# 5-inch FPV racing quadcopter

**Who it is for**
- Club racers and freestyle pilots who fly by video goggles, crash often and repair at the field.
- They supply only the battery and the ground equipment.
- Mid-priced. About 400 a year.

**Flight**
- Four 5-inch propellers on a 220 mm motor diagonal.
- Four-cell battery, 14.8 V nominal, 0.185 kg, about 35 x 35 mm in section, with an XT60 plug.
- Full thrust at least 7 times the take-off weight, in bursts of a few seconds.
- Mass without battery: 400 g at most.

**Size, without battery**
- Propellers turning: 330 mm wide and 300 mm long at most.
- Height: 60 mm at most, to fit a flat carrying case.

**Strength**
- Carries 11 N of upward thrust at every motor.
- Survives a 50 N downward knock on any one motor without lasting bend.

**Must fit**
- Circuit boards on the standard 30.5 mm square of M3 holes.
- Trade motors with M3 holes on 16 and 19 mm.
- Trade propellers with a 5 mm bore.
- A 19 mm micro camera with M2 side holes and an M12 lens.

**Video and control**
- 5.8 GHz video with flight data on the picture; 2.4 GHz control.
- Camera tilt adjustable at least from 25° to 55° with a screwdriver.
- Motors stop when the pilot disarms or the signal is lost.

**Use and repair**
- Outdoors in dry weather, on grass and hard ground.
- Battery changed by hand, without tools.
- The structure that carries one motor can be replaced with hand tools and no soldering.

The designer's answer:

## What seven times the weight asks for

At the limit, 0.400 + 0.185 kg weighs 5.7 N. Seven times that is 40 N, or 10 N a motor. The frame is sized for the brief's 11 N, and for the 50 N knock, which governs strength.

## Fitting a body between four discs

The 220 mm diagonal fixes only the distance between opposite motors. The blades reach 63.4 mm, and the body has to lie between the left and right discs.

| Choice | Option | Result |
|---|---|---|
| Motor rectangle | 156 x 156 | tips pass under 1 mm from a 32 mm wide nose |
| | 180 wide x 126 long | front and rear tips touch |
| | **170 wide x 140 long** | nearly 6 mm at the nose, 13 mm between front and rear tips |
| Frame | one-piece cross | one broken limb scraps it all |
| | **four arms between two plates** | one arm comes out alone |
| Pod | side plates outside the boards | 36.5 mm boards put the plates about 1 mm from the tips |
| | **plates 28 apart, arched over the boards** | keeps the tip clearance |
| Camera | above the boards | the tilted lens goes past 60 mm in height |
| | **ahead of them** | under 53 mm in all, even at full tilt |
| Battery | on the roof | covers the vents and loads the canopy |
| | **strapped under the lower plate** | short load path, but the pack takes the landings |

The motors therefore stand at x ±70, y ±85.

## One arm for four corners

The arms leave the plates about 30 mm from the centre, so the motor hangs on an 80 mm lever. They are 4 mm thick and 11.5 mm wide at the waist.

- **Strength:** the worst section lies 40 mm out, where the arm is 12 mm wide. The knock gives 50 x 70 / (12 x 4² / 6) = 109 MPa, far below the yield of 7075-T6, about 500 MPa.
- **Stiffness:** 11 x 80³ / (3 x 71,000 x 61) = 0.43 mm at full thrust. The plates' phenolic laminate, at about 8 GPa, would bend nearly 4 mm.

Carbon laminate would make the arms about 45% lighter. I choose aluminium because it bends where carbon splits, its thick stock is cheaper, and the mass limit has room for it.

Two M3 screws hold each arm. The motor slots accept the 16 and 19 mm patterns on either diagonal, so one arm, turned over, serves both sides. The strap passes between the roots, in a 20.4 mm gap.

The screw heads stand 1.65 mm out of the lower plate and would press into the battery, which takes the landings. Two 3 mm rubber cushions beside the strap hold the pack 1.35 mm clear of them, and are cut out round the heads so that a key reaches every screw. A polyurethane shoe, 70 x 35 x 2 mm, is to come in the box, strapped under the pack; it isn't in the model yet.

## A pod held down by soft feet

Two 2 mm side plates stand on the main plate, joined by four cross standoffs. The canopy is threaded on these standoffs and its roof lies 0.8 mm below the plates' edges, so the plates take the scrapes there. Four feet come up through the main plate and grip the low standoffs. Each is 0.3 mm too short, so it pulls the pod down without screws.

The camera turns on two M2 screws through the side plates and 4.5 mm spacers. Wave washers keep the friction. The canopy stops the lens at 0° and 63°.

## Ten newtons from each motor

The disc area is π x 0.0634² = 0.0126 m², so 10 N needs at least √(10³ / (2 x 1.225 x 0.0126)) = 180 W in the air. A 2205 stator of 2300 rpm/V gives 4.15 mN m an ampere: 27 A x 4.15 = 112 mN m. At 22,400 rpm, 0.11 N m is 258 W, so the propeller must be 70% efficient, more than most of this size reach. If it falls short, the motor needs a larger stator. Back-EMF takes 22,400 / 2300 = 9.7 V of the 14.8 V. The drive is direct; gearing would add mass for nothing.

Two 3 x 8 x 4 bearings carry each rotor. Thrust pulls the shaft's clip up against the lower bearing, which bears on a step in the base. The shaft slides through both bearings, so the rotor comes out once the clip is off. It ends 1.3 mm below the propeller's seat, which leaves the bell's M5 stud solid. Clockwise rotors have left-hand threads, so drag tightens their nuts.

The three-blade propeller has about 4 inches of pitch from 40 mm radius outward. I estimate 43 MPa in the blade roots at 28,000 rpm, still to be tested.

## Current, boards and leads

With 20 A in each motor at 10.7 V, the battery gives 4 x 20 x 10.7 / 14.8 = 58 A; the boards add up to 1 A. Below 14.5 V that passes the plug's 60 A, and the flight controller must hold it back. Bursts of 27 A at 12.7 V draw 93 A, so the flight controller is set to cut the current back to 60 A after 3 s. The full 14.8 V would drive over 27 A, so a throttle limit must still be set.

Three boards share the 30.5 mm square: speed controller lowest, next to the heavy leads, then flight controller, then video transmitter. Silicone grommets carry the flight controller with its gyro. The rear arm screws end 1 mm below the speed controller, so insulating paper covers it there.

Motor wires (20 AWG) run along the arms under tape. The 14 AWG battery leads pass through slots in the main plate. Loops in the antenna and receiver leads let the canopy lift 45 mm while plugged in.

## Making 400 a year

| Pieces | Material | Process | What it asks of the shape |
|---|---|---|---|
| Arms | aluminium 7075-T6 | milled, tumbled, anodised | one flat profile |
| Main, lower and side plates | phenolic laminate | routed | inside corners of 1.1 mm or more |
| Canopy, camera spacers | PETG | printed | canopy built on its side |
| Feet | TPU | moulded | parting through the eye |
| Cross standoffs | aluminium 6061-T6 | turned, anodised | round, tapped from both ends |
| Motor bases, bells | aluminium 7075-T6 | turned, milled, anodised | bores on one axis |
| Flux rings | mild steel S235 | turned, blackened | plain ring |
| Shafts | stainless steel 420 | turned, hardened, ground | one diameter |
| Propellers | polycarbonate | injection moulded | 1° draft, 1.1 mm wall up to the trailing taper |
| Boards | FR4 | etched, placed, reflowed | standard holes |

The laminate insulates and lets radio through. Stators, magnets, bearings, camera, antenna, receiver, connectors, strap and fasteners are bought. The cushions and the shoe are cut from bought sheet.

## Assembly and repair

1. Build and balance the motors.
2. Press the nuts into the main plate, then clamp the arms with the lower plate and stick the two cushions under it.
3. Fit the motors, strap and speed controller; solder the leads; stack the other boards.
4. Push in the feet, plug in the canopy's and the camera's leads, lower the canopy and push the standoffs through.
5. Set the camera in place and add the side plates. Test motor direction and signal-loss stop, then fit the propellers.

To change an arm, cut its tape, undo four motor screws and two frame screws, and slide it out. The motor stays on its wires.

After a crash or repair, the instructions call for a meter check across the plug's pins before a battery is connected. A reading that stays near 0 ohm means a short circuit: no battery may go on until it is found.

## Check against the brief

| Target | Verdict |
|---|---|
| 5-inch propellers, 220 mm diagonal | met: 2 x 63.4 = 127 mm; 220 mm |
| 330 x 300 x 60 mm | met: 297 x 267 x 53, with the camera at full tilt |
| 400 g without battery | to be weighed: about 370 g with the wiring, 2 g of cushions and the 6 g shoe; the boards' components must fit in the 30 g left |
| Thrust 7 times weight | to be tested: 40 N over 5.4 N is 7.4, or 6.97, a miss, if the craft reaches its 400 g, so it must stay below 397 g |
| 11 N thrust, 50 N knock | arms pass by calculation; plates and joints to be worked out, then tested |
| Boards, motors, propellers, camera, plug | met: 30.5 mm square, 16 to 19 mm slots, 19 mm camera, XT60. Trade propellers not shown: a 5 mm bore has no play on the 5 mm stud and meets its 0.4 mm root fillet, so the stud must be slimmed and undercut |
| Tilt 25° to 55° | met: 0° to 63° |
| Video, control, motor stop | provided for; to be tested |
| Battery without tools | met: hook-and-loop strap |
| Arm change without soldering | met: six screws; the wires stay |
| Mid price | not costed: parts and labour to be priced |

Trade-offs, the first four still open:

- Full-throttle bursts exceed the plug's lasting rating, for up to 3 s at a time; the plug's heating must be measured, and the time cut if it overheats.
- There is no fuse, as is usual on racers: one that melted in flight would drop the craft. A short circuit can burn the leads, and only the meter check guards against it. The buyer must say whether to add a current-limiting lead for the first connection; no answer yet.
- The speed controller has no heat sink. It loses an estimated 13 W at 20 A a motor and must not run at full power in still air. Its firmware cuts the power back as the board heats up, at a limit still to be found by test; if it does so in flight, a heat sink must be added.
- The battery takes the landings. The cushions above it and the shoe below it both need drop tests; until they pass, hard ground is unproven, and a dented pack means a thicker shoe.
- The side plates clear the board stack by under 2 mm.
- The bearings are shielded, not sealed, so the craft is for dry weather.

design.py (build123d, millimetres) builds the pieces and their assembly, and ends with product, the parts list, where each made piece names the folder of its shop programs. Its other words: bodies: what moves as one, the first standing still; joins: how the copies of a body hold; joints: a tree, each at 0 in the pose drawn; holds_by: the pair that keeps a setting, or hand, or load; flexible: thin and springy; stops: copies that meet at the end of a range; cables: drawn only; order: each copy with the way it comes from, and how far; show: about six seconds of the product at work; in_place: wound, tied or threaded where it sits; yearly: how many are made in a year; spec: the ratings, loads, sizes and flows of such a product; drives: what moves each axis; tools: tool points with their payload; balances: it walks, flies, swims or balances; tolerances: datums, sizes and fits that matter, by piece. Part 1 of 2:

FILE: design.py
"""5-inch FPV racing quadcopter, 220 mm wheelbase. The nose points to +x, the left side to +y."""

import functools
import math

from build123d import *


# ---- Frame ----
MOTOR_X, MOTOR_Y = 70, 85
REACH = math.hypot(MOTOR_X, MOTOR_Y)
ARM_ANGLE = math.degrees(math.atan2(MOTOR_Y, MOTOR_X))
ARM_T, PLATE_T = 4, 2
ARM_W, ARM_FLARE_R = 11.5, 25
ROOT_X = (10.2, 27.5)  # an arm's root lies between the strap's slot and the lower plate's end
ROOT_GAP = 0.2  # left and right roots butt on the centreline
# Half of the forked motor pad, about the motor's axis: x, y, corner radius
PAD = [(-20, ARM_W / 2, 26), (-7, 12.6, 5), (0, 8.8, 4), (6.5, 12.6, 10), (14.5, 11.4, 7), (18.6, 7.6, 1.5), (10.6, 5, 6)]
SHAFT_HOLE_D = 7.5
M3_FIT_D, M3_CLEAR_D, M2_CLEAR_D = 3.1, 3.2, 2.2
PRESS_NUT_HOLE_D = 4.2  # standard M3 press nut
STACK, SMALL_STACK = 30.5, 20  # standard board patterns
ARM_SCREWS = (42.5, 15)
# A quarter of the lower plate and half of the main plate: x, y, corner radius
LOWER_PLATE = [(24.4, 0, 1.2), (26.8, 3, 3), (26.8, 11.5, 2), (15.6, 27, 2), (10.6, 20.5, 1.5)]
LOWER_DIAMOND = 8
MAIN_PLATE = [(51.3, 0, 1.2), (54.2, 6.5, 14), (54.2, 16.5, 4.5), (29.5, 16.5, 4), (21.5, 23.7, 2), (11.5, 23.7, 2), (8.5, 18.5, 1.5),
              (-8.5, 18.5, 1.5), (-11.5, 23.7, 2), (-21.5, 23.7, 2), (-29.5, 16.5, 4), (-59.5, 16.5, 4.5), (-59.5, 4.5, 6), (-54.2, 0, 1.2)]
LEAD_SLOT = [(-46.5, 3.5, 1.2), (-36, 3.5, 2), (-31, 8, 1.2), (-31, 10.3, 1.1), (-43.5, 10.3, 2), (-46.5, 7, 2)]
NOSE_WINDOW = [(40.3, 0, 1.1), (36, 4.5, 2), (30.5, 4.5, 2), (28, 1.5, 2)]
NOSE_SLOT = [(27, 7.2, 1.1), (34.2, 7.2, 1.1), (35.6, 9, 1.1), (32.5, 11, 1.5), (27, 11, 1.1)]
MAIN_VENT_D = 14
# Half of a cushion, which keeps the battery off the screw heads and lies clear of strap and buckle: x, y, corner radius
CUSHION = [(24, 0, 1.2), (26.4, 3, 3), (26.4, 11.4, 2), (22, 17.4, 1.5), (19, 17.4, 1.2), (19, 11.6, 1.5), (12.8, 11.6, 1.2)]
CUSHION_T, CUSHION_HOLE_D = 3, 6.5

# ---- Battery strap, closed without a battery ----
STRAP_W, STRAP_T = 20, 1.25
BUCKLE_WIRE_D = 2
BUCKLE_Y = (-13, -6.5)  # drawn up snug on the right, with the slack on the left
STRAP_LOOP_Y, STRAP_TAIL_Y, STRAP_SEAM = 42, 46, 4  # 200 long: round a 35 x 35 battery, its cushions and its shoe, with over 30 of overlap

# ---- Heights above the floor ----
LOWER_Z = 2 * STRAP_T + BUCKLE_WIRE_D
ARM_Z = LOWER_Z + PLATE_T
MAIN_Z = ARM_Z + ARM_T
DECK_Z = MAIN_Z + PLATE_T

# ---- Pod: x along the frame, heights above the deck ----
BAY_W = 28
CROSS_D, CROSS_THREAD = 5, 8
TAIL_LOW, NOSE_LOW, TAIL_HIGH, NOSE_HIGH = CROSSES = [(-51, 5), (45.5, 5), (-45.3, 19.7), (32.3, 34.4)]
BACK_CENTRE, BACK_R = (28, -160), 200  # the arc of the pod's back
SIDE_PLATE = [(-56.3, 0, 3), (-45.3, 0, 0.5), (-45.3, 6.2, 1.1), (-30.3, 6.2, 2), (-36.5, 13.3, 5), (-43.6, 13.5, 1.1), (-36, 21.5, 20), (-10, 30, 80),
              (17.5, 29, 12), (25.5, 6, 14), (33.5, 0, 8), (49, 0, 3), (52, 4.8, 4), (59.5, 11.5, 30), (65.5, 19.5, 3.5), (60, 25.5, 6), (48.5, 45, 0), (-56.3, 45, 0)]
BROW_R, RUMP_R = 15, 16  # blends of the back into nose and tail
CRESCENT = [(27.8, 22.6, 1.1), (41, 26.8, 5.5), (46.8, 21, 7), (45.3, 12.2, 1.1), (54, 19.5, 6), (49.5, 31.6, 8), (37.5, 31.6, 12)]
ARC_SLOT_R, ARC_SLOT_W, ARC_SLOT_SPAN = 7.5, 2.3, (-95, -5)  # for the second screw of a full-size camera
FOOT_PAD, FOOT_PAD_Y = (12, 8.5, 2), 12.25
FOOT_STEM, FOOT_STEM_Y, FOOT_STEM_R, FOOT_EYE_LEAD = (8.5, 4.4), 11.7, 1.2, 0.4
FOOT_GRIP, FOOT_STRETCH = 0.2, 0.3  # the soft feet are so much too thick for their slots, too tight in the eye, and too short
PRINT_PLAY = 0.3
CANOPY_T, CANOPY_SINK = 2.5, 0.8
CANOPY_W = BAY_W
CANOPY = [(-55, 1, 3), (48, 1, 3), (64.6, 19, 3.5), (58.4, 25, 6), (47, 45, 0), (-55, 45, 0)]
SLEEVE_D, SLEEVE_BLEND = 8, 1  # round each cross standoff
FOOT_ROOM = (-5.5, 10.5)  # along x, from a low standoff
VENT, VENT_PITCH = (10.5, 2.8), (17.7, 9.4)
RIB_W, RIB_H = 2.1, 0.3  # two low ribs run through the vents to the lens window
TAIL_HOLE, TAIL_HOLE_X = (9.5, 6.5), -33
LENS_WINDOW_W, LENS_WINDOW_X, LENS_SILL = 16.4, 37.6, 20.5  # width, its end in the roof, and its sill's distance from the pivot
HOLDER_D, HOLDER_ROOT_D, HOLDER_SPAN = 21, 23, (4.5, 13, 21)  # depths from the antenna's face: mouth, shoulder, root
TUBE_TIP, TUBE_RISE, TUBE_SPLAY = (-52.4, 10.1, 29.8), 24, 32  # guides for the receiver's two aerials
TUBE_D, TUBE_BORE, TUBE_L, TUBE_TIP_R = 6, 3, 16, 0.6
TAIL_BLEND = 1.5  # at the roots of the holder and the guides

# ---- Camera, antenna, receiver ----
CAMERA_PIVOT = (36, 17.5)
CAMERA_TILT, TILT_RANGE = 35, (0, 63)
CAMERA_W, CAMERA_BACK, CAMERA_FRONT = 19, 8, 5  # standard micro camera with M2 side holes
CAMERA_THREAD = 3.5
WAVE_WASHER = (2.2, 5, 0.5)  # DIN 137, pressed flat
LENS_D, LENS_SPAN, LENS_MOUNT_END = 14, (14.5, 22), 9.5
LENS_THREAD_D, LENS_PITCH = 12, 0.5  # standard M12 lens mount
CAMERA_LEAD_AT = (-5, 5.5)  # across and above the lens axis
CAMERA_SPACER_D, CAMERA_SPACER_L = 6.5, (BAY_W - CAMERA_W) / 2
ANTENNA_FACE, ANTENNA_RISE = (-65, 20.3), 25
ANTENNA_D, ANTENNA_L, ANTENNA_STEM = 17, 12, (5, 8)
TIE_SEAT, TIE_PEG, TIE_W, TIE_T, TIE_HEAD = 14.5, 5.5, 2.5, 1, 4  # inside the holder a cable tie binds the stem to a peg beside it
RECEIVER, RECEIVER_X, TAPE_T, RECEIVER_PAD_T = (18, 11, 3.5), -17, 1, 0.6

# ---- Motor 2205, heights above its mounting face ----
MOTOR_D = 27.6
MOTOR_HOLES = (19, 16)  # standard M3 cross pattern
BASE_D, BASE_LEG_H, BASE_H = 26, 2.6, 3.6
BASE_BAY_AT, BASE_BAY_D, GUARD_RING_ID = 11.3, 10, 24.8
BEARING_ID, BEARING_OD, BEARING_W = 3, 8, 4
BEARING_PRESS = 0.014  # an N5 seat: the outer rings are tight in the aluminium base, so that they don't creep round when it is warm
BALL_D, RACE_PLAY = 1.6, 0.03  # the balls are drawn as the ring that they sweep
TUBE_H, STEP_D = 11.5, 6.8
STATOR_D, STATOR_H, STATOR_BORE, STATOR_Z, STATOR_SHOULDER_D, SLOTS = 22, 5, 10, 6, 11.2, 12
YOKE_D, TOOTH_W, SHOE_T, SLOT_MOUTH = 12.4, 1.5, 0.9, 1.4
COIL_SPAN, COIL_ROOT, COIL_TIP = (6.3, 10), (3, 7), (4.7, 8)
POLES, AIR_GAP, MAGNET_T, MAGNET_H, MAGNET_ARC = 14, 0.2, 1.6, 6, 21
RING_ID, RING_SPAN = STATOR_D + 2 * (AIR_GAP + MAGNET_T), (4.1, 12.4)
GLUE_GAP = 0.04
RIM_ID, RIM_TOP, SPIGOT_H = 22.4, 13.2, 1
POLE_TOOTH_H, MAGNET_PLAY = 1, 0.3  # teeth on the spigot space the magnets; the play is in degrees
SHIM_D, SHIM_T, END_PLAY = 4.5, 0.5, 0.1  # the shim is picked from 0.4, 0.5 and 0.6 to leave this play
CEILING_Z, BOSS_D, BOSS_Z = 13, 9, TUBE_H + SHIM_T
BELL_HUB_D, SPOKE_TOP, SEAT_Z = 11.4, 17.4, 18.5
SPOKES, SPOKE_W, SPOKE_SLOT = 3, (4.8, 2.8), (8.1, 3.4, 1.7)  # width at hub and rim; slot's centre, length, width
WINDOW_ID, WINDOW_R = 12, 1.3
STUD_D, STUD_PITCH, STUD_TOP, STUD_THREAD_Z = 5, 0.8, 34.2, 24.5  # the thread passes the nut's nylon ring, and ends just inside its lip
STUD_TIP, STUD_ROOT_R = 0.5, 0.4
SHAFT_PLAY = 0.01  # the shaft slides through its bearings by hand, so no force passes through their balls and the rotor pulls out once the clip is off
SHAFT_D = BEARING_ID - SHAFT_PLAY
SHAFT_SPAN, SHAFT_TIPS, SHAFT_PRESS = (-1.9, 17.2), (0.3, 0.6), 0.02  # it is pressed home on the flat floor of its hole, below the solid stud
SHAFT_DRILL_D = 2.8  # the floor of that hole, beyond the reamer's reach
CLIP_GROOVE_D, CLIP_D, CLIP_T, CLIP_GROOVE_W = 2.3, 6, 0.6, 0.7  # DIN 6799
CLIP_Z = -END_PLAY - CLIP_T
MOTOR_SCREW_L = 7  # the trade's length, between ISO 7380's 6 and 8: its tip stays inside the base, 1.5 under the windings

# ---- Propeller, 5 inch, heights above its seat ----
BLADES = 3
HUB_D, HUB_H, HUB_BORE, HUB_DRAFT, BLADE_ROOT_R = 13.5, 8, 5.1, 1, 0.6  # a solid hub: at 28,000 rpm the roots see 43 MPa at most, of the 62 that they bear
BORE_LEAD = 0.5  # clears the stud's root, and keeps the gate's mark off the seat
# radius, leading edge (y, z), trailing edge (y, z), greatest thickness, camber, thickness of the trailing edge.
# The outer half has 4 inches of pitch: 10 N at 22,400 rpm take the motor's peak torque. The blade rises outward, so that its own pull balances the thrust's bending
BLADE = [(4, 3, 5.7, -3, 2.3, 3.4, 0.1, 1.4), (9, 5.4, 6.5, -5.3, 1.3, 2.9, 0.3, 0.9), (14, 7.6, 7.2, -8, 0.7, 2.2, 0.5, 0.5), (20, 9.4, 7.9, -10.1, 0.4, 1.7, 0.7, 0.3),
         (26, 10.3, 8.5, -11.1, 0.4, 1.4, 0.7, 0.3), (32, 10.1, 8.7, -11, 0.6, 1.3, 0.7, 0.3), (40, 8.7, 8.4, -9.2, 1.4, 1.2, 0.5, 0.3), (48, 7, 7.6, -7.1, 2.8, 1.1, 0.35, 0.3),
         (56, 5.2, 6.9, -5.1, 3.9, 1.1, 0.2, 0.3), (63.4, 3.5, 6.4, -3.3, 4.6, 1.1, 0.1, 0.3)]
BLADE_WALL, BLADE_TAPER = 1.1, 3.5  # the section keeps the wall that the melt fills until it tapers to its trailing edge
CHORD_STATIONS = (0, 0.01, 0.04, 0.09, 0.16, 0.25, 0.36, 0.49, 0.63, 0.75, 0.85, 0.93, 1)
TIP_R = (0.8, 2)  # the tip's trailing and leading corners
NOTCH_AT, NOTCH = (49, 54, 59), (2.6, 1.8)
BEAD_W, BEAD_H, BEAD_ARC_R, BEAD_RING = 0.6, 0.1, 20, (13.5, 2.2)
NUT_H, NUT_AF, NUT_FLANGE_D, NUT_LIP = 8, 8, 11, (5.8, 0.5)  # the lip is rolled over the nylon ring: its bore and thickness

# ---- Board stack, heights above the deck ----
PRESS_NUT_H, SPACER_H, POST_H, POST_STUD, POST_AF, GROMMET_T = 1.5, 1.5, 6, 5.5, 5.5, 0.5
ESC_T, FC_T, VTX_T = 1.6, 1.6, 1.2
ESC_Z = PRESS_NUT_H + SPACER_H
FC_Z = ESC_Z + ESC_T + POST_H + GROMMET_T
VTX_Z = FC_Z + FC_T + GROMMET_T + POST_H
BOARD_W, BOARD_R, GROMMET_HOLE_D = 36.5, 3, 4
MOTOR_PADS_X, MOTOR_PAD_Y, MOTOR_PAD = (12, 7.6, 3.2), 19.3, (2.4, 3.6)
FINGER_W, FINGER_END = 3.4, 21.6
BATTERY_PAD, BATTERY_TAB = (-21.1, 6.3), (-26, 19.8)  # x, y of the pads, which lie on top only; end and width of their tab
INSULATOR = (8, 7, 0.25)  # under each battery pad, above an arm screw
VTX_BAY = (22, 9.25)
CAPACITOR, CAPACITOR_AT, CAPACITOR_PINS = (10, 12.5), (-27, 6.3), (-24, 3.5)
CAPACITOR_BED = (10, 6.5, 3)
SH_DEPTH, SH_H, SH_POCKET, SH_GRIP = 4.25, 2.9, (3.2, 2, 0.55), 1.8  # JST SH, 1 mm pitch
SOCKET_EDGE, PLUG_PRESS = 17.5, 0.04
# Sockets: pins, middle of the mouth, the way it faces
ESC_SOCKET = (8, SOCKET_EDGE, 0, 0)
FC_SOCKETS = {"esc": (8, SOCKET_EDGE, 0, 0), "camera": (3, SOCKET_EDGE, 9.4, 0), "receiver": (4, -SOCKET_EDGE, -7.5, 180),
              "video": (6, 7.2, -SOCKET_EDGE, -90), "spare": (6, -3, -SOCKET_EDGE, -90)}
VTX_SOCKET = (6, -1, -8.4, -90)  # on the underside
UFL_AT = (-15.2, 0)
SHIELD, SHIELD_X, SHIELD_T, SHIELD_GATE = (24, 13, 2.2), -0.3, 0.2, (2, 0.6)  # over the radio stage, with a gate for the aerial's track

# ---- Leads ----
PHASE_D, PHASE_PITCH, PHASE_OFFSET = 1.8, 2, 1  # 20 AWG
PHASE_SLEEVE_L, PHASE_SLEEVE_T = 11, 0.3
LEAD_D, SIGNAL_D, COAX_D = 3.4, 0.8, 1.1  # 14 AWG, 30 AWG
CAMERA_ARCH = (21.4, 22)  # x, and height above the deck, of the foot of the camera wires' loop
LOOP_AT, LOOP_R = (-30.5, 18.5), 4.5  # x and height above the deck of the service loops
AERIAL_FOLD = [(3, 2), (5.5, 3), (6.5, 5.3), (5.5, 7.6), (3, 8.6), (-12, 8.6), (-26, 8.2), (-32, 5.4), (-37, 2.4)]  # x, y
WRAP_SPAN, WRAP_T = (37, 57), 0.3
XT60, XT60_PITCH, XT60_AT = (16, 15.6, 8), 7.2, (-93.3, -17.8)
SHRINK_D, SHRINK_L = 4.6, 11

# Rotors: name, side along x, side along y, sense seen from above (1 anticlockwise), angle of a blade, angle of a spoke
ROTORS = [("front left", 1, 1, -1, 65, 68), ("front right", 1, -1, 1, 16, 103), ("rear right", -1, -1, -1, 39, 35), ("rear left", -1, 1, 1, 57, 2)]
UP = (Align.CENTER, Align.CENTER, Align.MIN)
DOWN = (Align.CENTER, Align.CENTER, Align.MAX)


def outline(corners):
    """A closed outline through corners (x, y, radius), listed anticlockwise."""
    with BuildSketch() as sketch:
        Polygon(*[c[:2] for c in corners], align=None)
        for x, y, radius in corners:
            if radius:
                fillet(sketch.vertices().sort_by_distance((x, y, 0))[0], radius)
    return sketch.sketch


def both_sides(half):
    """The corners of a half above the x axis, followed by their mirror images."""
    return half + [(x, -y, r) for x, y, r in reversed(half) if y]


def polar(radius, angle):
    return radius * math.cos(math.radians(angle)), radius * math.sin(math.radians(angle))


def turned(section):
    """A solid of revolution about z, from its section (r, z)."""
    with BuildPart() as part:
        with BuildSketch(Plane.XZ):
            Polygon(*section, align=None)
        revolve(axis=Axis.Z)
    return part.part


def along_arm(x, y):
    """A point of the frame's front left quarter, in the arm's own axes."""
    p = Vector(x, y).rotate(Axis.Z, -ARM_ANGLE)
    return p.X, p.Y


def arm_edge_y(x, side):
    """Where the front (1) or rear (-1) edge of the front left arm crosses x."""
    return (x - side * ARM_W / 2 * REACH / MOTOR_Y) * MOTOR_Y / MOTOR_X


# ======== Frame ========
def make_arm():
    root = [(ROOT_X[0], arm_edge_y(ROOT_X[0], -1), 3), (ROOT_X[0], ROOT_GAP / 2, 2), (ROOT_X[1], ROOT_GAP / 2, 4), (ROOT_X[1], arm_edge_y(ROOT_X[1], 1), ARM_FLARE_R)]
    pad = [(REACH + x, -y, r) for x, y, r in PAD] + [(REACH + x, y, r) for x, y, r in reversed(PAD)]
    with BuildPart() as arm:
        with BuildSketch():
            add(outline([(*along_arm(x, y), r) for x, y, r in root] + pad))
            with Locations(along_arm(STACK / 2, STACK / 2), along_arm(ARM_SCREWS[0] / 2, ARM_SCREWS[1] / 2)):
                Circle(M3_FIT_D / 2, mode=Mode.SUBTRACT)
            with Locations((REACH, 0)):
                Circle(SHAFT_HOLE_D / 2, mode=Mode.SUBTRACT)
                with PolarLocations(sum(MOTOR_HOLES) / 4, 4, 45):  # slots take the motor either way up
                    SlotCenterToCenter((MOTOR_HOLES[0] - MOTOR_HOLES[1]) / 2, M3_CLEAR_D, mode=Mode.SUBTRACT)
        extrude(amount=ARM_T)
    return arm.part


def make_lower_plate():
    half = LOWER_PLATE + [(-x, y, r) for x, y, r in reversed(LOWER_PLATE)]
    with BuildPart() as plate:
        with BuildSketch():
            add(outline(both_sides(half)))
            add(outline([(*polar(LOWER_DIAMOND, a), 1.2) for a in range(0, 360, 90)]), mode=Mode.SUBTRACT)
            with GridLocations(STACK, STACK, 2, 2):
                Circle(M3_FIT_D / 2, mode=Mode.SUBTRACT)
            with GridLocations(*ARM_SCREWS, 2, 2):
                Circle(M3_FIT_D / 2, mode=Mode.SUBTRACT)
            with GridLocations(SMALL_STACK, SMALL_STACK, 2, 2):
                Circle(M3_FIT_D / 2, mode=Mode.SUBTRACT)
        extrude(amount=PLATE_T)
    return plate.part


def make_cushion():
    """Stuck under the front end of the lower plate; the rear one is turned round. The screws are reached past it."""
    with BuildPart() as cushion:
        with BuildSketch():
            add(outline(both_sides(CUSHION)))
            with Locations(*[(ARM_SCREWS[0] / 2, side * ARM_SCREWS[1] / 2) for side in (1, -1)]):
                Circle(CUSHION_HOLE_D / 2, mode=Mode.SUBTRACT)
        extrude(amount=CUSHION_T)
    return cushion.part


def make_main_plate():
    with BuildPart() as plate:
        with BuildSketch():
            add(outline(both_sides(MAIN_PLATE)))
            add(outline(both_sides(NOSE_WINDOW)), mode=Mode.SUBTRACT)
            for slot in (LEAD_SLOT, NOSE_SLOT):
                add(outline(slot), mode=Mode.SUBTRACT)
                add(outline([(x, -y, r) for x, y, r in reversed(slot)]), mode=Mode.SUBTRACT)
            with Locations(*[(x, side * FOOT_STEM_Y) for x, _ in (TAIL_LOW, NOSE_LOW) for side in (1, -1)]):
                RectangleRounded(FOOT_STEM[0] - FOOT_GRIP, FOOT_STEM[1] - FOOT_GRIP, FOOT_STEM_R - FOOT_GRIP / 2, mode=Mode.SUBTRACT)
            Circle(MAIN_VENT_D / 2, mode=Mode.SUBTRACT)
            with GridLocations(STACK, STACK, 2, 2):
                Circle(PRESS_NUT_HOLE_D / 2, mode=Mode.SUBTRACT)
            with GridLocations(SMALL_STACK, SMALL_STACK, 2, 2):
                Circle(M3_FIT_D / 2, mode=Mode.SUBTRACT)
            with GridLocations(*ARM_SCREWS, 2, 2):
                Circle(PRESS_NUT_HOLE_D / 2, mode=Mode.SUBTRACT)
        extrude(amount=PLATE_T)
    return plate.part


def arched(corners, sink=0.0):
    """A side outline whose top is the arc of the pod's back, blended into nose and tail."""
    with BuildSketch() as sketch:
        add(outline(corners))
        with Locations(BACK_CENTRE):
            Circle(BACK_R - sink, mode=Mode.INTERSECT)
        on_back = sketch.vertices().filter_by(lambda v: abs(math.dist((v.X, v.Y), BACK_CENTRE) - BACK_R + sink) < 1e-4).sort_by(Axis.X)
        rump = on_back[0].center()
        fillet(on_back[-1], BROW_R - sink)
        fillet(sketch.vertices().sort_by_distance(rump)[0], RUMP_R - sink)
    return sketch.sketch


def make_side_plate():
    with BuildPart() as plate:
        with BuildSketch():
            add(arched(SIDE_PLATE))
            add(outline(CRESCENT), mode=Mode.SUBTRACT)
            with Locations(*CROSSES):
                Circle(M3_FIT_D / 2, mode=Mode.SUBTRACT)
            with Locations(CAMERA_PIVOT):
                Circle(M2_CLEAR_D / 2, mode=Mode.SUBTRACT)
            with BuildLine(mode=Mode.PRIVATE) as arc:
                CenterArc(CAMERA_PIVOT, ARC_SLOT_R, ARC_SLOT_SPAN[0], ARC_SLOT_SPAN[1] - ARC_SLOT_SPAN[0])
            SlotArc(arc.edge(), ARC_SLOT_W, mode=Mode.SUBTRACT)
        extrude(amount=PLATE_T)
    return plate.part


def make_cross_standoff():
    with BuildPart() as standoff:
        Cylinder(CROSS_D / 2, BAY_W, align=UP)
        chamfer(standoff.edges().filter_by(GeomType.CIRCLE), 0.2)
        with Locations(Plane.XY.offset(BAY_W), -Plane.XY):
            Cylinder(1.5, CROSS_THREAD, align=DOWN, mode=Mode.SUBTRACT)  # M3
            Cylinder(1.25, CROSS_THREAD + 2, align=DOWN, mode=Mode.SUBTRACT)
    return standoff.part


def make_foot():
    """Pushed up through the main plate and stretched onto a cross standoff, whose axis is this piece's z: it draws the side plates down on the deck."""
    eye, under = FOOT_STEM[0] / 2, FOOT_STRETCH - TAIL_LOW[1] - PLATE_T
    bore, side = (CROSS_D - FOOT_GRIP) / 2, FOOT_STEM[1] / 2
    with BuildPart() as foot:
        with BuildSketch(Plane.XZ.offset(-under)):
            with Locations((0, FOOT_PAD_Y - FOOT_STEM_Y)):
                RectangleRounded(*FOOT_PAD[:2], 2.5)
        extrude(amount=FOOT_PAD[2])
        fillet(foot.edges().group_by(Axis.Y)[0], 0.8)
        with BuildPart():
            with BuildSketch(Plane.XZ.offset(-under)):
                RectangleRounded(*FOOT_STEM, FOOT_STEM_R)
            extrude(amount=under - eye - 1)
            with BuildSketch():
                with Locations((0, under / 2 - eye)):
                    SlotCenterToCenter(-under + 2 * eye, 2 * eye + PRINT_PLAY, rotation=90)
            extrude(amount=FOOT_STEM[1], both=True, mode=Mode.INTERSECT)
        add(turned([(0, -side), (bore + FOOT_EYE_LEAD, -side), (bore, FOOT_EYE_LEAD - side), (bore, side - FOOT_EYE_LEAD), (bore + FOOT_EYE_LEAD, side), (0, side)]), mode=Mode.SUBTRACT)
    return foot.part


def make_camera_spacer():
    with BuildPart() as spacer:
        Cylinder(CAMERA_SPACER_D / 2, CAMERA_SPACER_L, align=UP)
        Hole(M2_CLEAR_D / 2)
    return spacer.part


# Places in the pod, with z = 0 on the deck. The antenna's and the tubes' z points into the pod.
ANTENNA_PLANE = Plane((ANTENNA_FACE[0], 0, ANTENNA_FACE[1]), (0, 1, 0), Vector(1, 0, 0).rotate(Axis.Y, ANTENNA_RISE))
TUBE_PLANES = [Plane((TUBE_TIP[0], side * TUBE_TIP[1], TUBE_TIP[2]), z_dir=Vector(1, 0, 0).rotate(Axis.Y, TUBE_RISE).rotate(Axis.Z, -side * TUBE_SPLAY)) for side in (1, -1)]
ROOF_R = BACK_R - CANOPY_SINK - CANOPY_T
RECEIVER_SEAT = Pos(BACK_CENTRE[0], 0, BACK_CENTRE[1]) * Rot(0, math.degrees(math.asin((RECEIVER_X - BACK_CENTRE[0]) / ROOF_R)), 0) * Pos(0, 0, ROOF_R - RECEIVER_PAD_T)
PIVOT_PLACE = Pos(CAMERA_PIVOT[0], 0, CAMERA_PIVOT[1])


def lens_window():
    """The opening in nose and roof. The lens meets its lower end when level, and the upper sleeve at full tilt."""
    radius, near, far = LENS_WINDOW_W / 2, LENS_MOUNT_END, 2 * LENS_SPAN[1]
    low, centre = math.degrees(math.asin((radius - LENS_D / 2) / LENS_SILL)), LENS_WINDOW_X + radius - CAMERA_PIVOT[0]
    with BuildPart() as room:
        with BuildSketch(Plane.XZ):
            Polygon(polar(near, low), polar(far, low), (far, far), (centre, far), (centre, near), align=None)
        extrude(amount=radius, both=True)
        with BuildSketch(Plane(origin=(0, 0, 0), x_dir=(0, 1, 0), z_dir=Vector(1, 0, 0).rotate(Axis.Y, -low)).offset(near)):
            Circle(radius)
        extrude(amount=far - near)
        with Locations((centre, 0, near)):
            Cylinder(radius, far - near, align=UP)
    return room.part.moved(PIVOT_PLACE)


def make_canopy():
    skin = arched(CANOPY, CANOPY_SINK)
    with BuildSketch() as inside:
        add(skin)
        offset(amount=-CANOPY_T)
        Polygon((TAIL_LOW[0], -1), (NOSE_LOW[0], -1), NOSE_LOW, TAIL_LOW, align=None)  # open below
        with Locations(*CROSSES):
            Circle(SLEEVE_D / 2, mode=Mode.SUBTRACT)
        fillet(inside.vertices().filter_by(lambda v: v.Y > TAIL_LOW[1] and any(abs(math.dist((v.X, v.Y), at) - SLEEVE_D / 2) < 1e-4 for at in CROSSES)), SLEEVE_BLEND)
    mouth, shoulder, root = HOLDER_SPAN
    holder = turned([(0, mouth), (HOLDER_D / 2 - 0.5, mouth), (HOLDER_D / 2, mouth + 0.5), (HOLDER_ROOT_D / 2, shoulder), (HOLDER_ROOT_D / 2 - 1, root), (0, root)])
    with BuildPart() as guide:
        Cylinder(TUBE_D / 2, TUBE_L + TUBE_D, align=UP)
        fillet(guide.edges().sort_by(Axis.Z)[0], TUBE_TIP_R)
    with BuildPart() as canopy:
        for planes, boss in (([ANTENNA_PLANE], holder), (TUBE_PLANES, guide.part)):
            with BuildPart() as body:
                with BuildSketch(Plane.XZ):
                    add(skin)
                extrude(amount=CANOPY_W / 2, both=True)
                with Locations(*planes):
                    add(boss)
                fillet(body.edges(Select.NEW), TAIL_BLEND)
        with BuildSketch(*[Plane.XZ.offset(side * VENT_PITCH[1] / 2) for side in (1, -1)]):
            with Locations(BACK_CENTRE):
                Circle(BACK_R - CANOPY_SINK + RIB_H)
                Circle(ROOF_R, mode=Mode.SUBTRACT)
            with Locations((-VENT_PITCH[0], 0)):
                Rectangle(VENT_PITCH[0] + LENS_WINDOW_X + LENS_WINDOW_W / 4, BACK_R, align=Align.MIN, mode=Mode.INTERSECT)
        extrude(amount=RIB_W / 2, both=True)
        with BuildSketch(Plane.XZ):
            add(inside.sketch)
        extrude(amount=CANOPY_W, both=True, mode=Mode.SUBTRACT)
        with Locations(RECEIVER_SEAT):
            Box(RECEIVER[0], CANOPY_W, 2 * RECEIVER_PAD_T, align=UP)
        with BuildSketch(Plane.XZ):
            with Locations(*CROSSES):
                Circle((CROSS_D + PRINT_PLAY) / 2)
        extrude(amount=CANOPY_W, both=True, mode=Mode.SUBTRACT)
        with Locations(*[(x + sum(FOOT_ROOM) / 2, side * FOOT_STEM_Y, 0) for x, _ in (TAIL_LOW, NOSE_LOW) for side in (1, -1)]):
            Box(FOOT_ROOM[1] - FOOT_ROOM[0], FOOT_STEM[1] + 2 * PRINT_PLAY, TAIL_LOW[1] + FOOT_STEM[0] / 2 + 2 * PRINT_PLAY, align=UP, mode=Mode.SUBTRACT)
        with BuildSketch(Plane.XY.offset(TAIL_HIGH[1])):
            with GridLocations(*VENT_PITCH, 3, 2):
                RectangleRounded(*VENT, 0.8)
            with Locations((TAIL_HOLE_X, 0)):
                SlotOverall(*TAIL_HOLE)
        extrude(amount=TAIL_HIGH[1] + 5, mode=Mode.SUBTRACT)
        with Locations(ANTENNA_PLANE):
            Cylinder((ANTENNA_D + PRINT_PLAY) / 2, ANTENNA_L, align=UP, mode=Mode.SUBTRACT)
            Cylinder(ANTENNA_STEM[0] / 2 + PRINT_PLAY, root + 2, align=UP, mode=Mode.SUBTRACT)
        with BuildSketch(ANTENNA_PLANE.offset(TIE_SEAT)):  # a flat seat and a peg for the cable tie
            SlotCenterToCenter(2 * TIE_PEG, ANTENNA_STEM[0] + 2 * (TIE_T + 0.2))
        extrude(amount=2 * TIE_HEAD, mode=Mode.SUBTRACT)
        with BuildSketch(ANTENNA_PLANE.offset(ANTENNA_L + 0.2)):
            with Locations((-TIE_PEG, 0)):
                Circle(ANTENNA_STEM[0] / 2)
        extrude(amount=TIE_SEAT - ANTENNA_L + TIE_HEAD)
        with Locations(*TUBE_PLANES):
            Cylinder(TUBE_BORE / 2, TUBE_L + 1, align=UP, mode=Mode.SUBTRACT)
        add(lens_window(), mode=Mode.SUBTRACT)
    return canopy.part


# ======== Motor ========
MOTOR_SCREWS = [polar(MOTOR_HOLES[k % 2] / 2, 45 + 90 * k) for k in range(4)]
BASE_SECTION = [(BASE_D / 2, 0), (BASE_D / 2, BASE_LEG_H), (MOTOR_D / 2, BASE_LEG_H), (MOTOR_D / 2, BASE_H), (STATOR_SHOULDER_D / 2, BASE_H), (STATOR_SHOULDER_D / 2, STATOR_Z),
                ((STATOR_BORE - GLUE_GAP) / 2, STATOR_Z), ((STATOR_BORE - GLUE_GAP) / 2, TUBE_H - 0.3), (STATOR_BORE / 2 - 0.3, TUBE_H)]
BEARING_SEAT_D, SEAT_LEAD = BEARING_OD - BEARING_PRESS, 0.2


def base_window():
    """The opening between two legs, inside the guard ring."""
    with BuildSketch() as window:
        with Locations((BASE_BAY_AT, 0)):
            Circle(BASE_BAY_D / 2)
        Circle(GUARD_RING_ID / 2, mode=Mode.INTERSECT)
        fillet(window.vertices().filter_by(lambda v: abs(v.Y) > 1), WINDOW_R)
    return window.sketch


def make_motor_base():
    seat, step = BEARING_SEAT_D / 2, STEP_D / 2
    bore = [(seat + SEAT_LEAD, TUBE_H), (seat, TUBE_H - SEAT_LEAD), (seat, TUBE_H - BEARING_W), (step, TUBE_H - BEARING_W), (step, BEARING_W), (seat, BEARING_W), (seat, SEAT_LEAD), (seat + SEAT_LEAD, 0)]
    with BuildPart() as base:
        add(turned(BASE_SECTION + bore))
        with PolarLocations(BASE_BAY_AT, 4):
            Cylinder(BASE_BAY_D / 2, BASE_LEG_H, align=UP, mode=Mode.SUBTRACT)
        with BuildSketch():
            with PolarLocations(0, 4):
                add(base_window())
        extrude(amount=BASE_H, mode=Mode.SUBTRACT)
        with Locations(*MOTOR_SCREWS):
            Cylinder(1.5, BASE_H, align=UP, mode=Mode.SUBTRACT)  # M3
    return base.part


SPIGOT_D, SPIGOT_Z = RING_ID - GLUE_GAP, RING_SPAN[1] - SPIGOT_H
POLE_TOOTH_Z = SPIGOT_Z - POLE_TOOTH_H
BELL_OUTSIDE = [(STUD_D / 2 - STUD_TIP, STUD_TOP), (STUD_D / 2, STUD_TOP - STUD_TIP), (STUD_D / 2, SEAT_Z), (BELL_HUB_D / 2, SEAT_Z), (BELL_HUB_D / 2, SPOKE_TOP),
                (MOTOR_D / 2 - 0.3, RIM_TOP), (MOTOR_D / 2, RIM_TOP - 0.3), (MOTOR_D / 2, RING_SPAN[1]), (SPIGOT_D / 2, RING_SPAN[1]), (SPIGOT_D / 2, POLE_TOOTH_Z)]
BELL_INSIDE = [(RIM_ID / 2, POLE_TOOTH_Z), (RIM_ID / 2, CEILING_Z), (BOSS_D / 2, CEILING_Z), (BOSS_D / 2, BOSS_Z)]
SHAFT_HOLE = (round(SHAFT_D - SHAFT_PRESS, 2), SHAFT_SPAN[1])
MAGNET_POCKET = (-MAGNET_PLAY / 2, MAGNET_ARC + MAGNET_PLAY / 2)  # the angles of its flanks


def bell_bay(outer_d):
    """The room between two spokes, from the hub out to outer_d. A spoke lies along x."""
    slope = (SPOKE_W[0] - SPOKE_W[1]) / (RIM_ID - WINDOW_ID)
    spoke = [(x, side * (SPOKE_W[0] / 2 - slope * (x - WINDOW_ID / 2))) for x, side in ((0, -1), (17, -1), (17, 1), (0, 1))]
    with BuildSketch() as bay:
        Polygon((0, 0), polar(40, 0), polar(40, 180 / SPOKES), polar(40, 360 / SPOKES), align=None)
        Circle(outer_d / 2, mode=Mode.INTERSECT)
        Circle(WINDOW_ID / 2, mode=Mode.SUBTRACT)
        with PolarLocations(0, SPOKES):
            Polygon(*spoke, align=None, mode=Mode.SUBTRACT)
        fillet(bay.vertices(), WINDOW_R)
    return bay.sketch


def make_bell():
    hole_r, hole_z, lead = SHAFT_HOLE[0] / 2, SHAFT_HOLE[1], SHAFT_TIPS[1] - 0.1
    hole = [(hole_r + SEAT_LEAD, BOSS_Z), (hole_r, BOSS_Z + SEAT_LEAD), (hole_r, hole_z - lead), (SHAFT_DRILL_D / 2, hole_z - lead), (SHAFT_DRILL_D / 2, hole_z)]
    with BuildPart() as bell:
        add(turned([(0, hole_z), (0, STUD_TOP), *BELL_OUTSIDE, *BELL_INSIDE, *hole]))
        fillet(bell.edges().filter_by(GeomType.CIRCLE).filter_by_position(Axis.Z, SEAT_Z, SEAT_Z).sort_by(SortBy.RADIUS)[0], STUD_ROOT_R)
        with BuildSketch(Plane.XY.offset(RIM_TOP)):  # the rim lies flat between the spokes
            with PolarLocations(0, SPOKES):
                add(bell_bay(MOTOR_D + 4))
        extrude(amount=SEAT_Z - RIM_TOP, mode=Mode.SUBTRACT)
        with BuildSketch(Plane.XY.offset(SPIGOT_Z)):
            with PolarLocations(0, SPOKES):
                add(bell_bay(RIM_ID))
            with PolarLocations(SPOKE_SLOT[0], SPOKES):
                SlotOverall(*SPOKE_SLOT[1:])
        extrude(amount=SEAT_Z - SPIGOT_Z, mode=Mode.SUBTRACT)
        with BuildSketch(Plane.XY.offset(POLE_TOOTH_Z)):  # a pocket for each magnet
            with PolarLocations(0, POLES):
                Polygon(polar(BOSS_D, MAGNET_POCKET[0]), *[polar(MOTOR_D, angle) for angle in MAGNET_POCKET], polar(BOSS_D, MAGNET_POCKET[1]), align=None)
        extrude(amount=POLE_TOOTH_H, mode=Mode.SUBTRACT)
    return bell.part


def make_flux_ring():
    with BuildPart() as ring:
        with BuildSketch(Plane.XY.offset(RING_SPAN[0])):
            Circle(MOTOR_D / 2)
            Circle(RING_ID / 2, mode=Mode.SUBTRACT)
        extrude(amount=RING_SPAN[1] - RING_SPAN[0])
    return ring.part


def make_motor_shaft():
    r, (low, high), (tip, lead) = SHAFT_D / 2, SHAFT_SPAN, SHAFT_TIPS
    groove = (CLIP_Z, CLIP_Z + CLIP_GROOVE_W)
    return turned([(0, low), (r - tip, low), (r, low + tip), (r, groove[0]), (CLIP_GROOVE_D / 2, groove[0]), (CLIP_GROOVE_D / 2, groove[1]), (r, groove[1]), (r, high - lead), (r - lead, high), (0, high)])


def make_stator_core():
    with BuildPart() as core:
        with BuildSketch(Plane.XY.offset(STATOR_Z)):
            Circle(STATOR_D / 2)
            Circle(STATOR_D / 2 - SHOE_T, mode=Mode.SUBTRACT)
            with PolarLocations(STATOR_D / 2, SLOTS, 180 / SLOTS):
                Rectangle(4 * SHOE_T, SLOT_MOUTH, mode=Mode.SUBTRACT)
            with PolarLocations(0, SLOTS):
                Rectangle((STATOR_D - SHOE_T) / 2, TOOTH_W, align=(Align.MIN, Align.CENTER))
            Circle(YOKE_D / 2)
            Circle(STATOR_BORE / 2, mode=Mode.SUBTRACT)
        extrude(amount=STATOR_H)
    return core.part


PHASE_TAIL_X, PHASE_JOINT_L = -10.4, 1.2  # where the three leads leave the windings
PHASE_Z = PHASE_SLEEVE_T + PHASE_D / 2


def phase_bundle(wall=0.0):
    """The section of a motor's three leads, side by side."""
    with BuildSketch() as bundle:
        with Locations((0, PHASE_Z)):
            SlotCenterToCenter(2 * PHASE_PITCH, PHASE_D + 2 * wall)
    return bundle.sketch


def make_windings():
    middle = STATOR_Z + STATOR_H / 2
    with BuildPart() as coil:
        for x, (w, h) in zip(COIL_SPAN, (COIL_ROOT, COIL_TIP)):
            with BuildSketch(Plane.YZ.offset(x)):
                with Locations((0, middle)):
                    RectangleRounded(w, h, 0.4 * w)
        loft()
        with Locations((0, 0, middle)):
            Box(STATOR_D, TOOTH_W, STATOR_H, mode=Mode.SUBTRACT)
    with BuildPart() as windings:
        with PolarLocations(0, SLOTS):
            add(coil.part)
        with BuildSketch(Plane.XY.offset(BASE_H + 1)):  # the links between the coils
            Circle(COIL_SPAN[0] + 2.6)
            Circle(COIL_SPAN[0] + 1, mode=Mode.SUBTRACT)
        extrude(amount=1.2)
        with Locations((PHASE_TAIL_X + 1.2, 0, 0.2)):  # the sleeved joints of the leads
            Box(2.4, 3 * PHASE_PITCH, BASE_H + 1.3, align=UP)
        with BuildSketch(Plane.YZ.offset(PHASE_TAIL_X)):
            add(phase_bundle())
        extrude(amount=-PHASE_JOINT_L)
    return windings.part


def make_lead_sleeve():
    with BuildPart() as sleeve:
        with BuildSketch(Plane.YZ.offset(PHASE_TAIL_X)):
            add(phase_bundle(PHASE_SLEEVE_T))
            add(phase_bundle(), mode=Mode.SUBTRACT)
        extrude(amount=-PHASE_SLEEVE_L)
    return sleeve.part


def make_magnet():
    with BuildPart() as magnet:
        with BuildSketch(Plane.XZ):
            with Locations((STATOR_D / 2 + AIR_GAP, SPIGOT_Z - MAGNET_H)):
                Rectangle(MAGNET_T - GLUE_GAP / 2, MAGNET_H, align=Align.MIN)
        revolve(axis=Axis.Z, revolution_arc=MAGNET_ARC)
    return magnet.part


def make_ring(bore, outside, height):
    with BuildPart() as ring:
        Cylinder(outside / 2, height, align=UP)
        Hole(bore / 2)
    return ring.part


def ball_track(play=0.0):
    """The room that a bearing's balls sweep."""
    with BuildPart() as track:
        with Locations((0, 0, BEARING_W / 2)):
            Torus((BEARING_ID + BEARING_OD) / 4, BALL_D / 2 + play)
    return track.part


def make_bearing_outer_ring():
    """With its balls, and its two shields, which lie below the faces of the rings."""
    lip, land, outside, sink = SHIM_D / 2 + 0.1, STEP_D / 2, BEARING_OD / 2, 0.2
    with BuildPart() as ring:
        add(turned([(lip, sink), (land, sink), (land, 0), (outside, 0), (outside, BEARING_W), (land, BEARING_W), (land, BEARING_W - sink), (lip, BEARING_W - sink)]))
        add(ball_track())
    return ring.part


def make_bearing_inner_ring():
    """The balls in its groove hold it along the axis."""
    with BuildPart() as ring:
        add(make_ring(BEARING_ID, SHIM_D + 0.1, BEARING_W))
        add(ball_track(RACE_PLAY), mode=Mode.SUBTRACT)
    return ring.part


def make_e_clip():
    with BuildPart() as clip:
        with BuildSketch():
            Circle(CLIP_D / 2)
            Circle(CLIP_GROOVE_D / 2, mode=Mode.SUBTRACT)
            Polygon((0, -0.97), (0.8, -0.97), (CLIP_D / 2, -1.6), (CLIP_D / 2, 1.6), (0.8, 0.97), (0, 0.97), align=None, mode=Mode.SUBTRACT)
        extrude(amount=CLIP_T)
    return clip.part


# ======== Propeller ========
def blade_line(row, side):
    """Points from the round nose to the trailing edge: the upper face (1), the mean line (0) or the lower face (-1)."""
    radius, lead_y, lead_z, trail_y, trail_z, thick, camber, edge = row
    chord, points = math.hypot(lead_y - trail_y, lead_z - trail_z), []
    for u in CHORD_STATIONS:
        form = 2.969 * u**0.5 - 1.26 * u - 3.516 * u**2 + 2.843 * u**3 - 1.036 * u**4  # NACA four-digit, thickest at 0.3
        tail = BLADE_WALL - (BLADE_WALL - edge) * max(1 - (1 - u) * chord / BLADE_TAPER, 0) ** 2
        half = max((thick - 0.3 * edge) * form + edge * u, tail * (u > 0.3)) / 2 * chord / (lead_y - trail_y)
        points.append(Vector(radius, lead_y + u * (trail_y - lead_y), lead_z + u * (trail_z - lead_z) + 4 * camber * u * (1 - u) + side * half))
    return points


@functools.cache
def blade():
    sections = []
    for row in BLADE:
        points = blade_line(row, 1)[::-1] + blade_line(row, -1)[1:]
        sections.append(Face(Wire([Edge.make_spline(points, parameters=list(range(len(points)))), Edge.make_line(points[-1], points[0])])))
    with BuildPart() as plain:
        loft(sections)
    with BuildPart() as beads:  # a ring, an arc and a spine on the upper face
        with BuildSketch():
            Circle(BEAD_ARC_R + BEAD_W / 2)
            Circle(BEAD_ARC_R - BEAD_W / 2, mode=Mode.SUBTRACT)
            Rectangle(2 * BEAD_ARC_R, 0.8 * BEAD_ARC_R, align=(Align.MIN, Align.CENTER), mode=Mode.INTERSECT)
            with Locations((BEAD_ARC_R, 0.6)):
                Rectangle(BLADE[-1][0] - BEAD_ARC_R - 1, BEAD_W, align=(Align.MIN, Align.CENTER))
            with Locations((BEAD_RING[0], 0)):
                Circle(BEAD_RING[1] + BEAD_W / 2)
                Circle(BEAD_RING[1] - BEAD_W / 2, mode=Mode.SUBTRACT)
        extrude(amount=HUB_H + 2)
        add(plain.part.moved(Pos(0, 0, BEAD_H)), mode=Mode.INTERSECT)
    with BuildPart() as whole:
        add([plain.part, beads.part])
        inner, outer = BLADE[-3], BLADE[-1]
        sweep_angle = math.degrees(math.atan2(outer[3] - inner[3], outer[0] - inner[0]))
        with BuildSketch():
            for y, side, radius in ((outer[3] - 0.3, -1, TIP_R[0]), (outer[1] + 0.5, 1, TIP_R[1])):
                with Locations((outer[0] + 0.1, y)):
                    Rectangle(2 * radius, 2 * radius)
                with Locations((outer[0] + 0.1 - radius, y - side * radius)):
                    Circle(radius, mode=Mode.SUBTRACT)
            with Locations(*[(r, inner[3] + (r - inner[0]) * math.tan(math.radians(sweep_angle))) for r in NOTCH_AT]):
                RectangleRounded(*NOTCH, 0.6, rotation=sweep_angle)
        extrude(amount=HUB_H, mode=Mode.SUBTRACT)
    return whole.part


@functools.cache
def make_propeller_ccw():
    lean, bore = HUB_H * math.tan(math.radians(HUB_DRAFT)), HUB_BORE / 2
    with BuildPart() as propeller:
        with Locations(Rot(0, 0, 180 / BLADES)):
            Cone(HUB_D / 2, HUB_D / 2 - lean, HUB_H, align=UP)
        with PolarLocations(0, BLADES):
            add(blade())
        fillet([edge for root in propeller.faces().filter_by(GeomType.CONE)[0].inner_wires() for edge in root.edges()], BLADE_ROOT_R)
        add(turned([(0, 0), (bore + BORE_LEAD, 0), (bore, BORE_LEAD), (bore, HUB_H), (0, HUB_H)]), mode=Mode.SUBTRACT)
    return propeller.part


def make_propeller_cw():
    with BuildPart() as propeller:
        mirror(make_propeller_ccw(), about=Plane.XZ)
    return propeller.part


def make_propeller_nut():
    with BuildPart() as nut:
        with BuildSketch():
            RegularPolygon(NUT_AF / 2, 6, major_radius=False)
        extrude(amount=NUT_H - 2.5)
        add(turned([(0, 0), (NUT_FLANGE_D / 2, 0), (NUT_FLANGE_D / 2, 1), (3.9, 2), (3.9, NUT_H - 0.8), (3.2, NUT_H), (0, NUT_H)]))
        Hole(STUD_D / 2)
        with Locations((0, 0, NUT_H)):
            Cylinder(NUT_LIP[0] / 2, NUT_LIP[1], align=DOWN, mode=Mode.SUBTRACT)
    return nut.part


# ======== Boards (bare) ========
def make_speed_controller():
    with BuildPart() as board:
        with BuildSketch():
            RectangleRounded(BOARD_W, BOARD_W, BOARD_R)
            with Locations(*[(side * x, 0) for x in MOTOR_PADS_X for side in (1, -1)]):
                RectangleRounded(FINGER_W, 2 * FINGER_END, 0.8)
            RectangleRounded(-BATTERY_TAB[0], BATTERY_TAB[1], 1.5, align=(Align.MAX, Align.CENTER))
            with GridLocations(STACK, STACK, 2, 2):
                Circle(M3_CLEAR_D / 2, mode=Mode.SUBTRACT)
            with Locations((CAPACITOR_PINS[0], 0)):
                with GridLocations(0, CAPACITOR_PINS[1], 1, 2):
                    Circle(0.45, mode=Mode.SUBTRACT)
        extrude(amount=ESC_T)
    return board.part


def make_flight_controller():
    with BuildPart() as board:
        with BuildSketch():
            RectangleRounded(BOARD_W, BOARD_W, BOARD_R)
            with GridLocations(STACK, STACK, 2, 2):
                Circle(GROMMET_HOLE_D / 2, mode=Mode.SUBTRACT)
        extrude(amount=FC_T)
    return board.part


def make_video_transmitter():
    edge, bay = BOARD_W / 2, VTX_BAY[0] / 2
    half = [(edge, edge, BOARD_R), (bay, edge, BOARD_R), (bay, edge - VTX_BAY[1], 1), (-bay, edge - VTX_BAY[1], 1), (-bay, edge, BOARD_R), (-edge, edge, BOARD_R)]
    with BuildPart() as board:
        with BuildSketch():
            add(outline(both_sides(half)))
            with GridLocations(STACK, STACK, 2, 2):
                Circle(M3_CLEAR_D / 2, mode=Mode.SUBTRACT)
        extrude(amount=VTX_T)
    return board.part


# ======== Bought parts ========
def make_button_screw(length, d=3, head_d=5.7, head_h=1.65, key=2):
    """ISO 7380."""
    with BuildPart() as screw:
        with BuildSketch(Plane.XZ):
            with BuildLine():
                Polyline((0.2 * head_d + 0.1, head_h), (0, head_h), (0, -length), (0.39 * d, -length), (d / 2, 0.12 * d - length), (d / 2, 0), (head_d / 2, 0), (head_d / 2, 0.15 * head_h))
                RadiusArc((head_d / 2, 0.15 * head_h), (0.2 * head_d + 0.1, head_h), -0.55 * head_d)
            make_face()
        revolve(axis=Axis.Z)
        with BuildSketch(Plane.XY.offset(head_h)):
            RegularPolygon(key / 2, 6, major_radius=False)
        extrude(amount=-0.65 * head_h, mode=Mode.SUBTRACT)
    return screw.part

def make_pan_screw(length, d=3, head_d=5.6, head_h=2.4):
    """ISO 7045."""
    with BuildPart() as screw:
        Cylinder(head_d / 2, head_h, align=UP)
        fillet(screw.edges().sort_by(Axis.Z)[-1], 0.5 * head_h)
        Cylinder(d / 2, length, align=DOWN)
        with BuildSketch(Plane.XY.offset(head_h)):
            Rectangle(0.5 * head_d, 0.13 * head_d)
            Rectangle(0.13 * head_d, 0.5 * head_d)
        extrude(amount=-0.55 * head_h, mode=Mode.SUBTRACT)
    return screw.part


def make_hexagon(height, bore_depth, stud=0.0):
    """An M3 standoff."""
    with BuildPart() as post:
        with BuildSketch():
            RegularPolygon(POST_AF / 2, 6, major_radius=False)
        extrude(amount=height)
        add(turned([(0, 0), (POST_AF / 2, 0), (POST_AF / 2 + 0.5, 0.35), (POST_AF / 2 + 0.5, height - 0.35), (POST_AF / 2, height), (0, height)]), mode=Mode.INTERSECT)
        if stud:
            Cylinder(1.5, height + stud, align=UP)
        Cylinder(1.5, bore_depth, align=UP, mode=Mode.SUBTRACT)
    return post.part


def make_press_nut():
    return turned([(1.5, -0.9), (PRESS_NUT_HOLE_D / 2, -0.9), (PRESS_NUT_HOLE_D / 2, 0), (3.15, 0), (3.15, PRESS_NUT_H), (1.5, PRESS_NUT_H)])


def make_grommet():
    waist = GROMMET_HOLE_D / 2
    return turned([(1.5, -GROMMET_T), (2.9, -GROMMET_T), (2.9, 0), (waist, 0), (waist, FC_T), (2.9, FC_T), (2.9, FC_T + GROMMET_T), (1.5, FC_T + GROMMET_T)])


def make_socket(pins):
    """JST SH, side entry; the mouth lies at x = 0."""
    with BuildPart() as socket:
        Box(SH_DEPTH, pins + 2, SH_H, align=(Align.MAX, Align.CENTER, Align.MIN))
        with Locations((0, 0, SH_POCKET[2])):
            Box(SH_POCKET[0], pins + 0.8, SH_POCKET[1], align=(Align.MAX, Align.CENTER, Align.MIN), mode=Mode.SUBTRACT)
    return socket.part


def make_plug(pins):
    with BuildPart() as plug:
        with Locations((0, 0, SH_POCKET[2])):
            Box(SH_POCKET[0], pins + 0.8 + PLUG_PRESS, SH_POCKET[1], align=(Align.MAX, Align.CENTER, Align.MIN))
        with Locations((0, 0, 0.2)):
            Box(SH_GRIP, pins + 1.6, SH_H - 0.2, align=(Align.MIN, Align.CENTER, Align.MIN))
    return plug.part


def make_coax_socket():
    """U.FL."""
    with BuildPart() as socket:
        Box(2.6, 2.6, 0.35, align=UP)
        Cylinder(1, 1.25, align=UP)
    return socket.part


def make_coax_plug():
    with BuildPart() as plug:
        with Locations((0, 0, 0.35)):
            Cylinder(1.4, 2, align=UP)
            Cylinder(1 - PLUG_PRESS / 2, 0.9, align=UP, mode=Mode.SUBTRACT)
        with Locations((0, 0, 1.8)):
            Box(3.5, 1.6, 1.1, align=(Align.MAX, Align.CENTER, Align.CENTER))
    return plug.part


def make_capacitor():
    """Lies along -x behind the speed controller, whose underside is z = 0, with its leads bent down through it."""
    x, z = CAPACITOR_AT[0], CAPACITOR_AT[1] - ESC_Z
    with BuildPart() as capacitor:
        with BuildSketch(Plane.YZ.offset(x)):
            with Locations((0, z)):
                Circle(CAPACITOR[0] / 2)
        extrude(amount=-CAPACITOR[1])
        fillet(capacitor.edges().filter_by(GeomType.CIRCLE), 0.6)
        for y in (CAPACITOR_PINS[1] / 2, -CAPACITOR_PINS[1] / 2):
            with BuildLine() as lead:
                FilletPolyline((x - 1, y, z), (CAPACITOR_PINS[0], y, z), (CAPACITOR_PINS[0], y, -0.8), radius=1)
            with BuildSketch(Plane(lead.line @ 0, z_dir=lead.line % 0)):
                Circle(0.4)
            sweep()
    return capacitor.part


def make_capacitor_bed():
    """A bead of adhesive between the deck and the capacitor."""
    x, z = CAPACITOR_AT
    with BuildPart() as bed:
        with BuildSketch():
            with Locations((x - CAPACITOR[1] / 2, 0)):
                RectangleRounded(*CAPACITOR_BED[:2], 2)
        extrude(amount=CAPACITOR_BED[2])
        with BuildSketch(Plane.YZ.offset(x)):
            with Locations((0, z)):
                Circle((CAPACITOR[0] + GLUE_GAP) / 2)
        extrude(amount=-CAPACITOR[1], mode=Mode.SUBTRACT)
    return bed.part


def make_insulator():
    with BuildPart() as insulator:
        Box(*INSULATOR, align=DOWN)
    return insulator.part


def make_shield_can():
    with BuildPart() as can:
        with BuildSketch():
            RectangleRounded(*SHIELD[:2], 0.5)
        extrude(amount=SHIELD[2])
        Box(SHIELD[0] - 2 * SHIELD_T, SHIELD[1] - 2 * SHIELD_T, SHIELD[2] - SHIELD_T, align=UP, mode=Mode.SUBTRACT)
        with Locations((-SHIELD[0] / 2, 0)):
            Box(1, *SHIELD_GATE, align=UP, mode=Mode.SUBTRACT)
    return can.part


def make_camera_case():
    """The lens looks along x; the pivot is y."""
    with BuildPart() as case:
        with BuildSketch(Plane.YZ.offset(-CAMERA_BACK)):
            RectangleRounded(CAMERA_W, CAMERA_W, 2)
        extrude(amount=CAMERA_BACK + CAMERA_FRONT)
        chamfer(case.faces().sort_by(Axis.X)[-1].edges(), 1)
        with BuildSketch(Plane.YZ.offset(-CAMERA_BACK + 1)):  # room for the sensor board
            Rectangle(CAMERA_W - 2, CAMERA_W - 2)
        extrude(amount=4, mode=Mode.SUBTRACT)
        with BuildSketch(Plane.YZ):
            Circle(LENS_D / 2)
        extrude(amount=LENS_MOUNT_END)
        with BuildSketch(Plane.YZ.offset(2)):
            Circle(LENS_THREAD_D / 2)
        extrude(amount=LENS_MOUNT_END, mode=Mode.SUBTRACT)
        with BuildSketch(Plane.YZ.offset(2)):
            Circle(3.5)
        extrude(amount=-6, mode=Mode.SUBTRACT)
        with Locations(Plane.XZ.offset(CAMERA_W / 2), -Plane.XZ.offset(-CAMERA_W / 2)):
            Cylinder(1, CAMERA_THREAD + 1, align=DOWN, mode=Mode.SUBTRACT)  # M2
    return case.part


def make_camera_sensor():
    with BuildPart() as sensor:
        with BuildSketch(Plane.YZ.offset(-CAMERA_BACK + 2)):
            Rectangle(CAMERA_W - 2, CAMERA_W - 2)
        extrude(amount=1)
        with BuildSketch(Plane.YZ.offset(-CAMERA_BACK + 3)):
            Rectangle(7, 6)
        extrude(amount=1)
    return sensor.part


def make_camera_lens():
    """M12 lens; its axis is z."""
    (neck, front), r = LENS_SPAN, LENS_D / 2
    return turned([(0, 2), (LENS_THREAD_D / 2, 2), (LENS_THREAD_D / 2, LENS_MOUNT_END), (r - 0.2, LENS_MOUNT_END), (r - 0.2, LENS_MOUNT_END + 2), (LENS_THREAD_D / 2, LENS_MOUNT_END + 2),
                   (LENS_THREAD_D / 2, neck), (r, neck), (r, front - 3), (r - 0.4, front - 3), (r - 0.4, front - 2.2), (r, front - 2.2), (r, front), (r - 1, front), (r - 2, front - 1.2), (0, front - 1.2)])


def make_lens_glass():
    r, seat = LENS_D / 2 - 2.2, LENS_SPAN[1] - 1.2
    with BuildPart() as glass:
        with BuildSketch(Plane.XZ):
            with BuildLine():
                Polyline((0, seat + 1.4), (0, seat), (r, seat), (r, seat + 0.2))
                TangentArc((0, seat + 1.4), (r, seat + 0.2), tangent=(1, 0))
            make_face()
        revolve(axis=Axis.Z)
    return glass.part


def make_antenna():
    with BuildPart() as antenna:
        Cylinder(ANTENNA_D / 2, ANTENNA_L, align=UP)
        fillet(antenna.edges().filter_by(GeomType.CIRCLE), 0.6)
        with PolarLocations(ANTENNA_D / 2 + 3.6, 10):  # finger flutes
            Cylinder(4, HOLDER_SPAN[0], align=UP, mode=Mode.SUBTRACT)
        Cylinder(ANTENNA_STEM[0] / 2, ANTENNA_L + ANTENNA_STEM[1], align=UP)
    return antenna.part


def make_cable_tie():
    """Drawn tight round the antenna's stem and the canopy's peg, and cut off at its head."""
    with BuildPart() as tie:
        with Locations((ANTENNA_STEM[0] / 2 + TIE_T / 2, 0, 0)):
            Box(TIE_HEAD, TIE_HEAD, TIE_HEAD, align=(Align.MIN, Align.CENTER, Align.MIN))
        with BuildSketch():
            with Locations((-TIE_PEG / 2, 0)):
                SlotCenterToCenter(TIE_PEG, ANTENNA_STEM[0] + 2 * TIE_T)
                SlotCenterToCenter(TIE_PEG, ANTENNA_STEM[0], mode=Mode.SUBTRACT)
        extrude(amount=TIE_W)
    return tie.part


def make_receiver():
    with BuildPart() as receiver:
        Box(*RECEIVER, align=DOWN)
        fillet(receiver.edges().filter_by(Axis.X), 1)
    return receiver.part


def make_foam_tape():
    with BuildPart() as tape:
        Box(RECEIVER[0] - 2, RECEIVER[1] - 2, TAPE_T, align=DOWN)
    return tape.part


def make_xt60_housing():
    """The wires enter at x = 0 and the mouth looks to -x; the bevelled side is minus."""
    length, w, h = XT60

    def section(wall):
        y, z, bevel = w / 2 - wall, h / 2 - wall, 2.6 - wall / 2
        return outline([(-y, -z, 0.5), (y - bevel, -z, 0.5), (y, bevel - z, 0.5), (y, z - bevel, 0.5), (y - bevel, z, 0.5), (-y, z, 0.5)])

    with BuildPart() as housing:
        with BuildSketch(Plane.YZ):
            add(section(0))
            with GridLocations(XT60_PITCH, 0, 2, 1):
                Circle(1.75, mode=Mode.SUBTRACT)
        extrude(amount=-length)
        with BuildSketch(Plane.YZ.offset(-length)):
            add(section(0.8))
        extrude(amount=length / 2, mode=Mode.SUBTRACT)
        with Locations(*[(-length, 0, side * (h / 2 - 0.9)) for side in (1, -1)]):  # guide ribs
            Box(length / 2, 1, 1.2, align=(Align.MIN, Align.CENTER, Align.CENTER))
        with Locations((-4, -1, h / 2), (-4, -1, -h / 2)):  # grips
            Box(5, 9, 0.8, mode=Mode.SUBTRACT)
    return housing.part
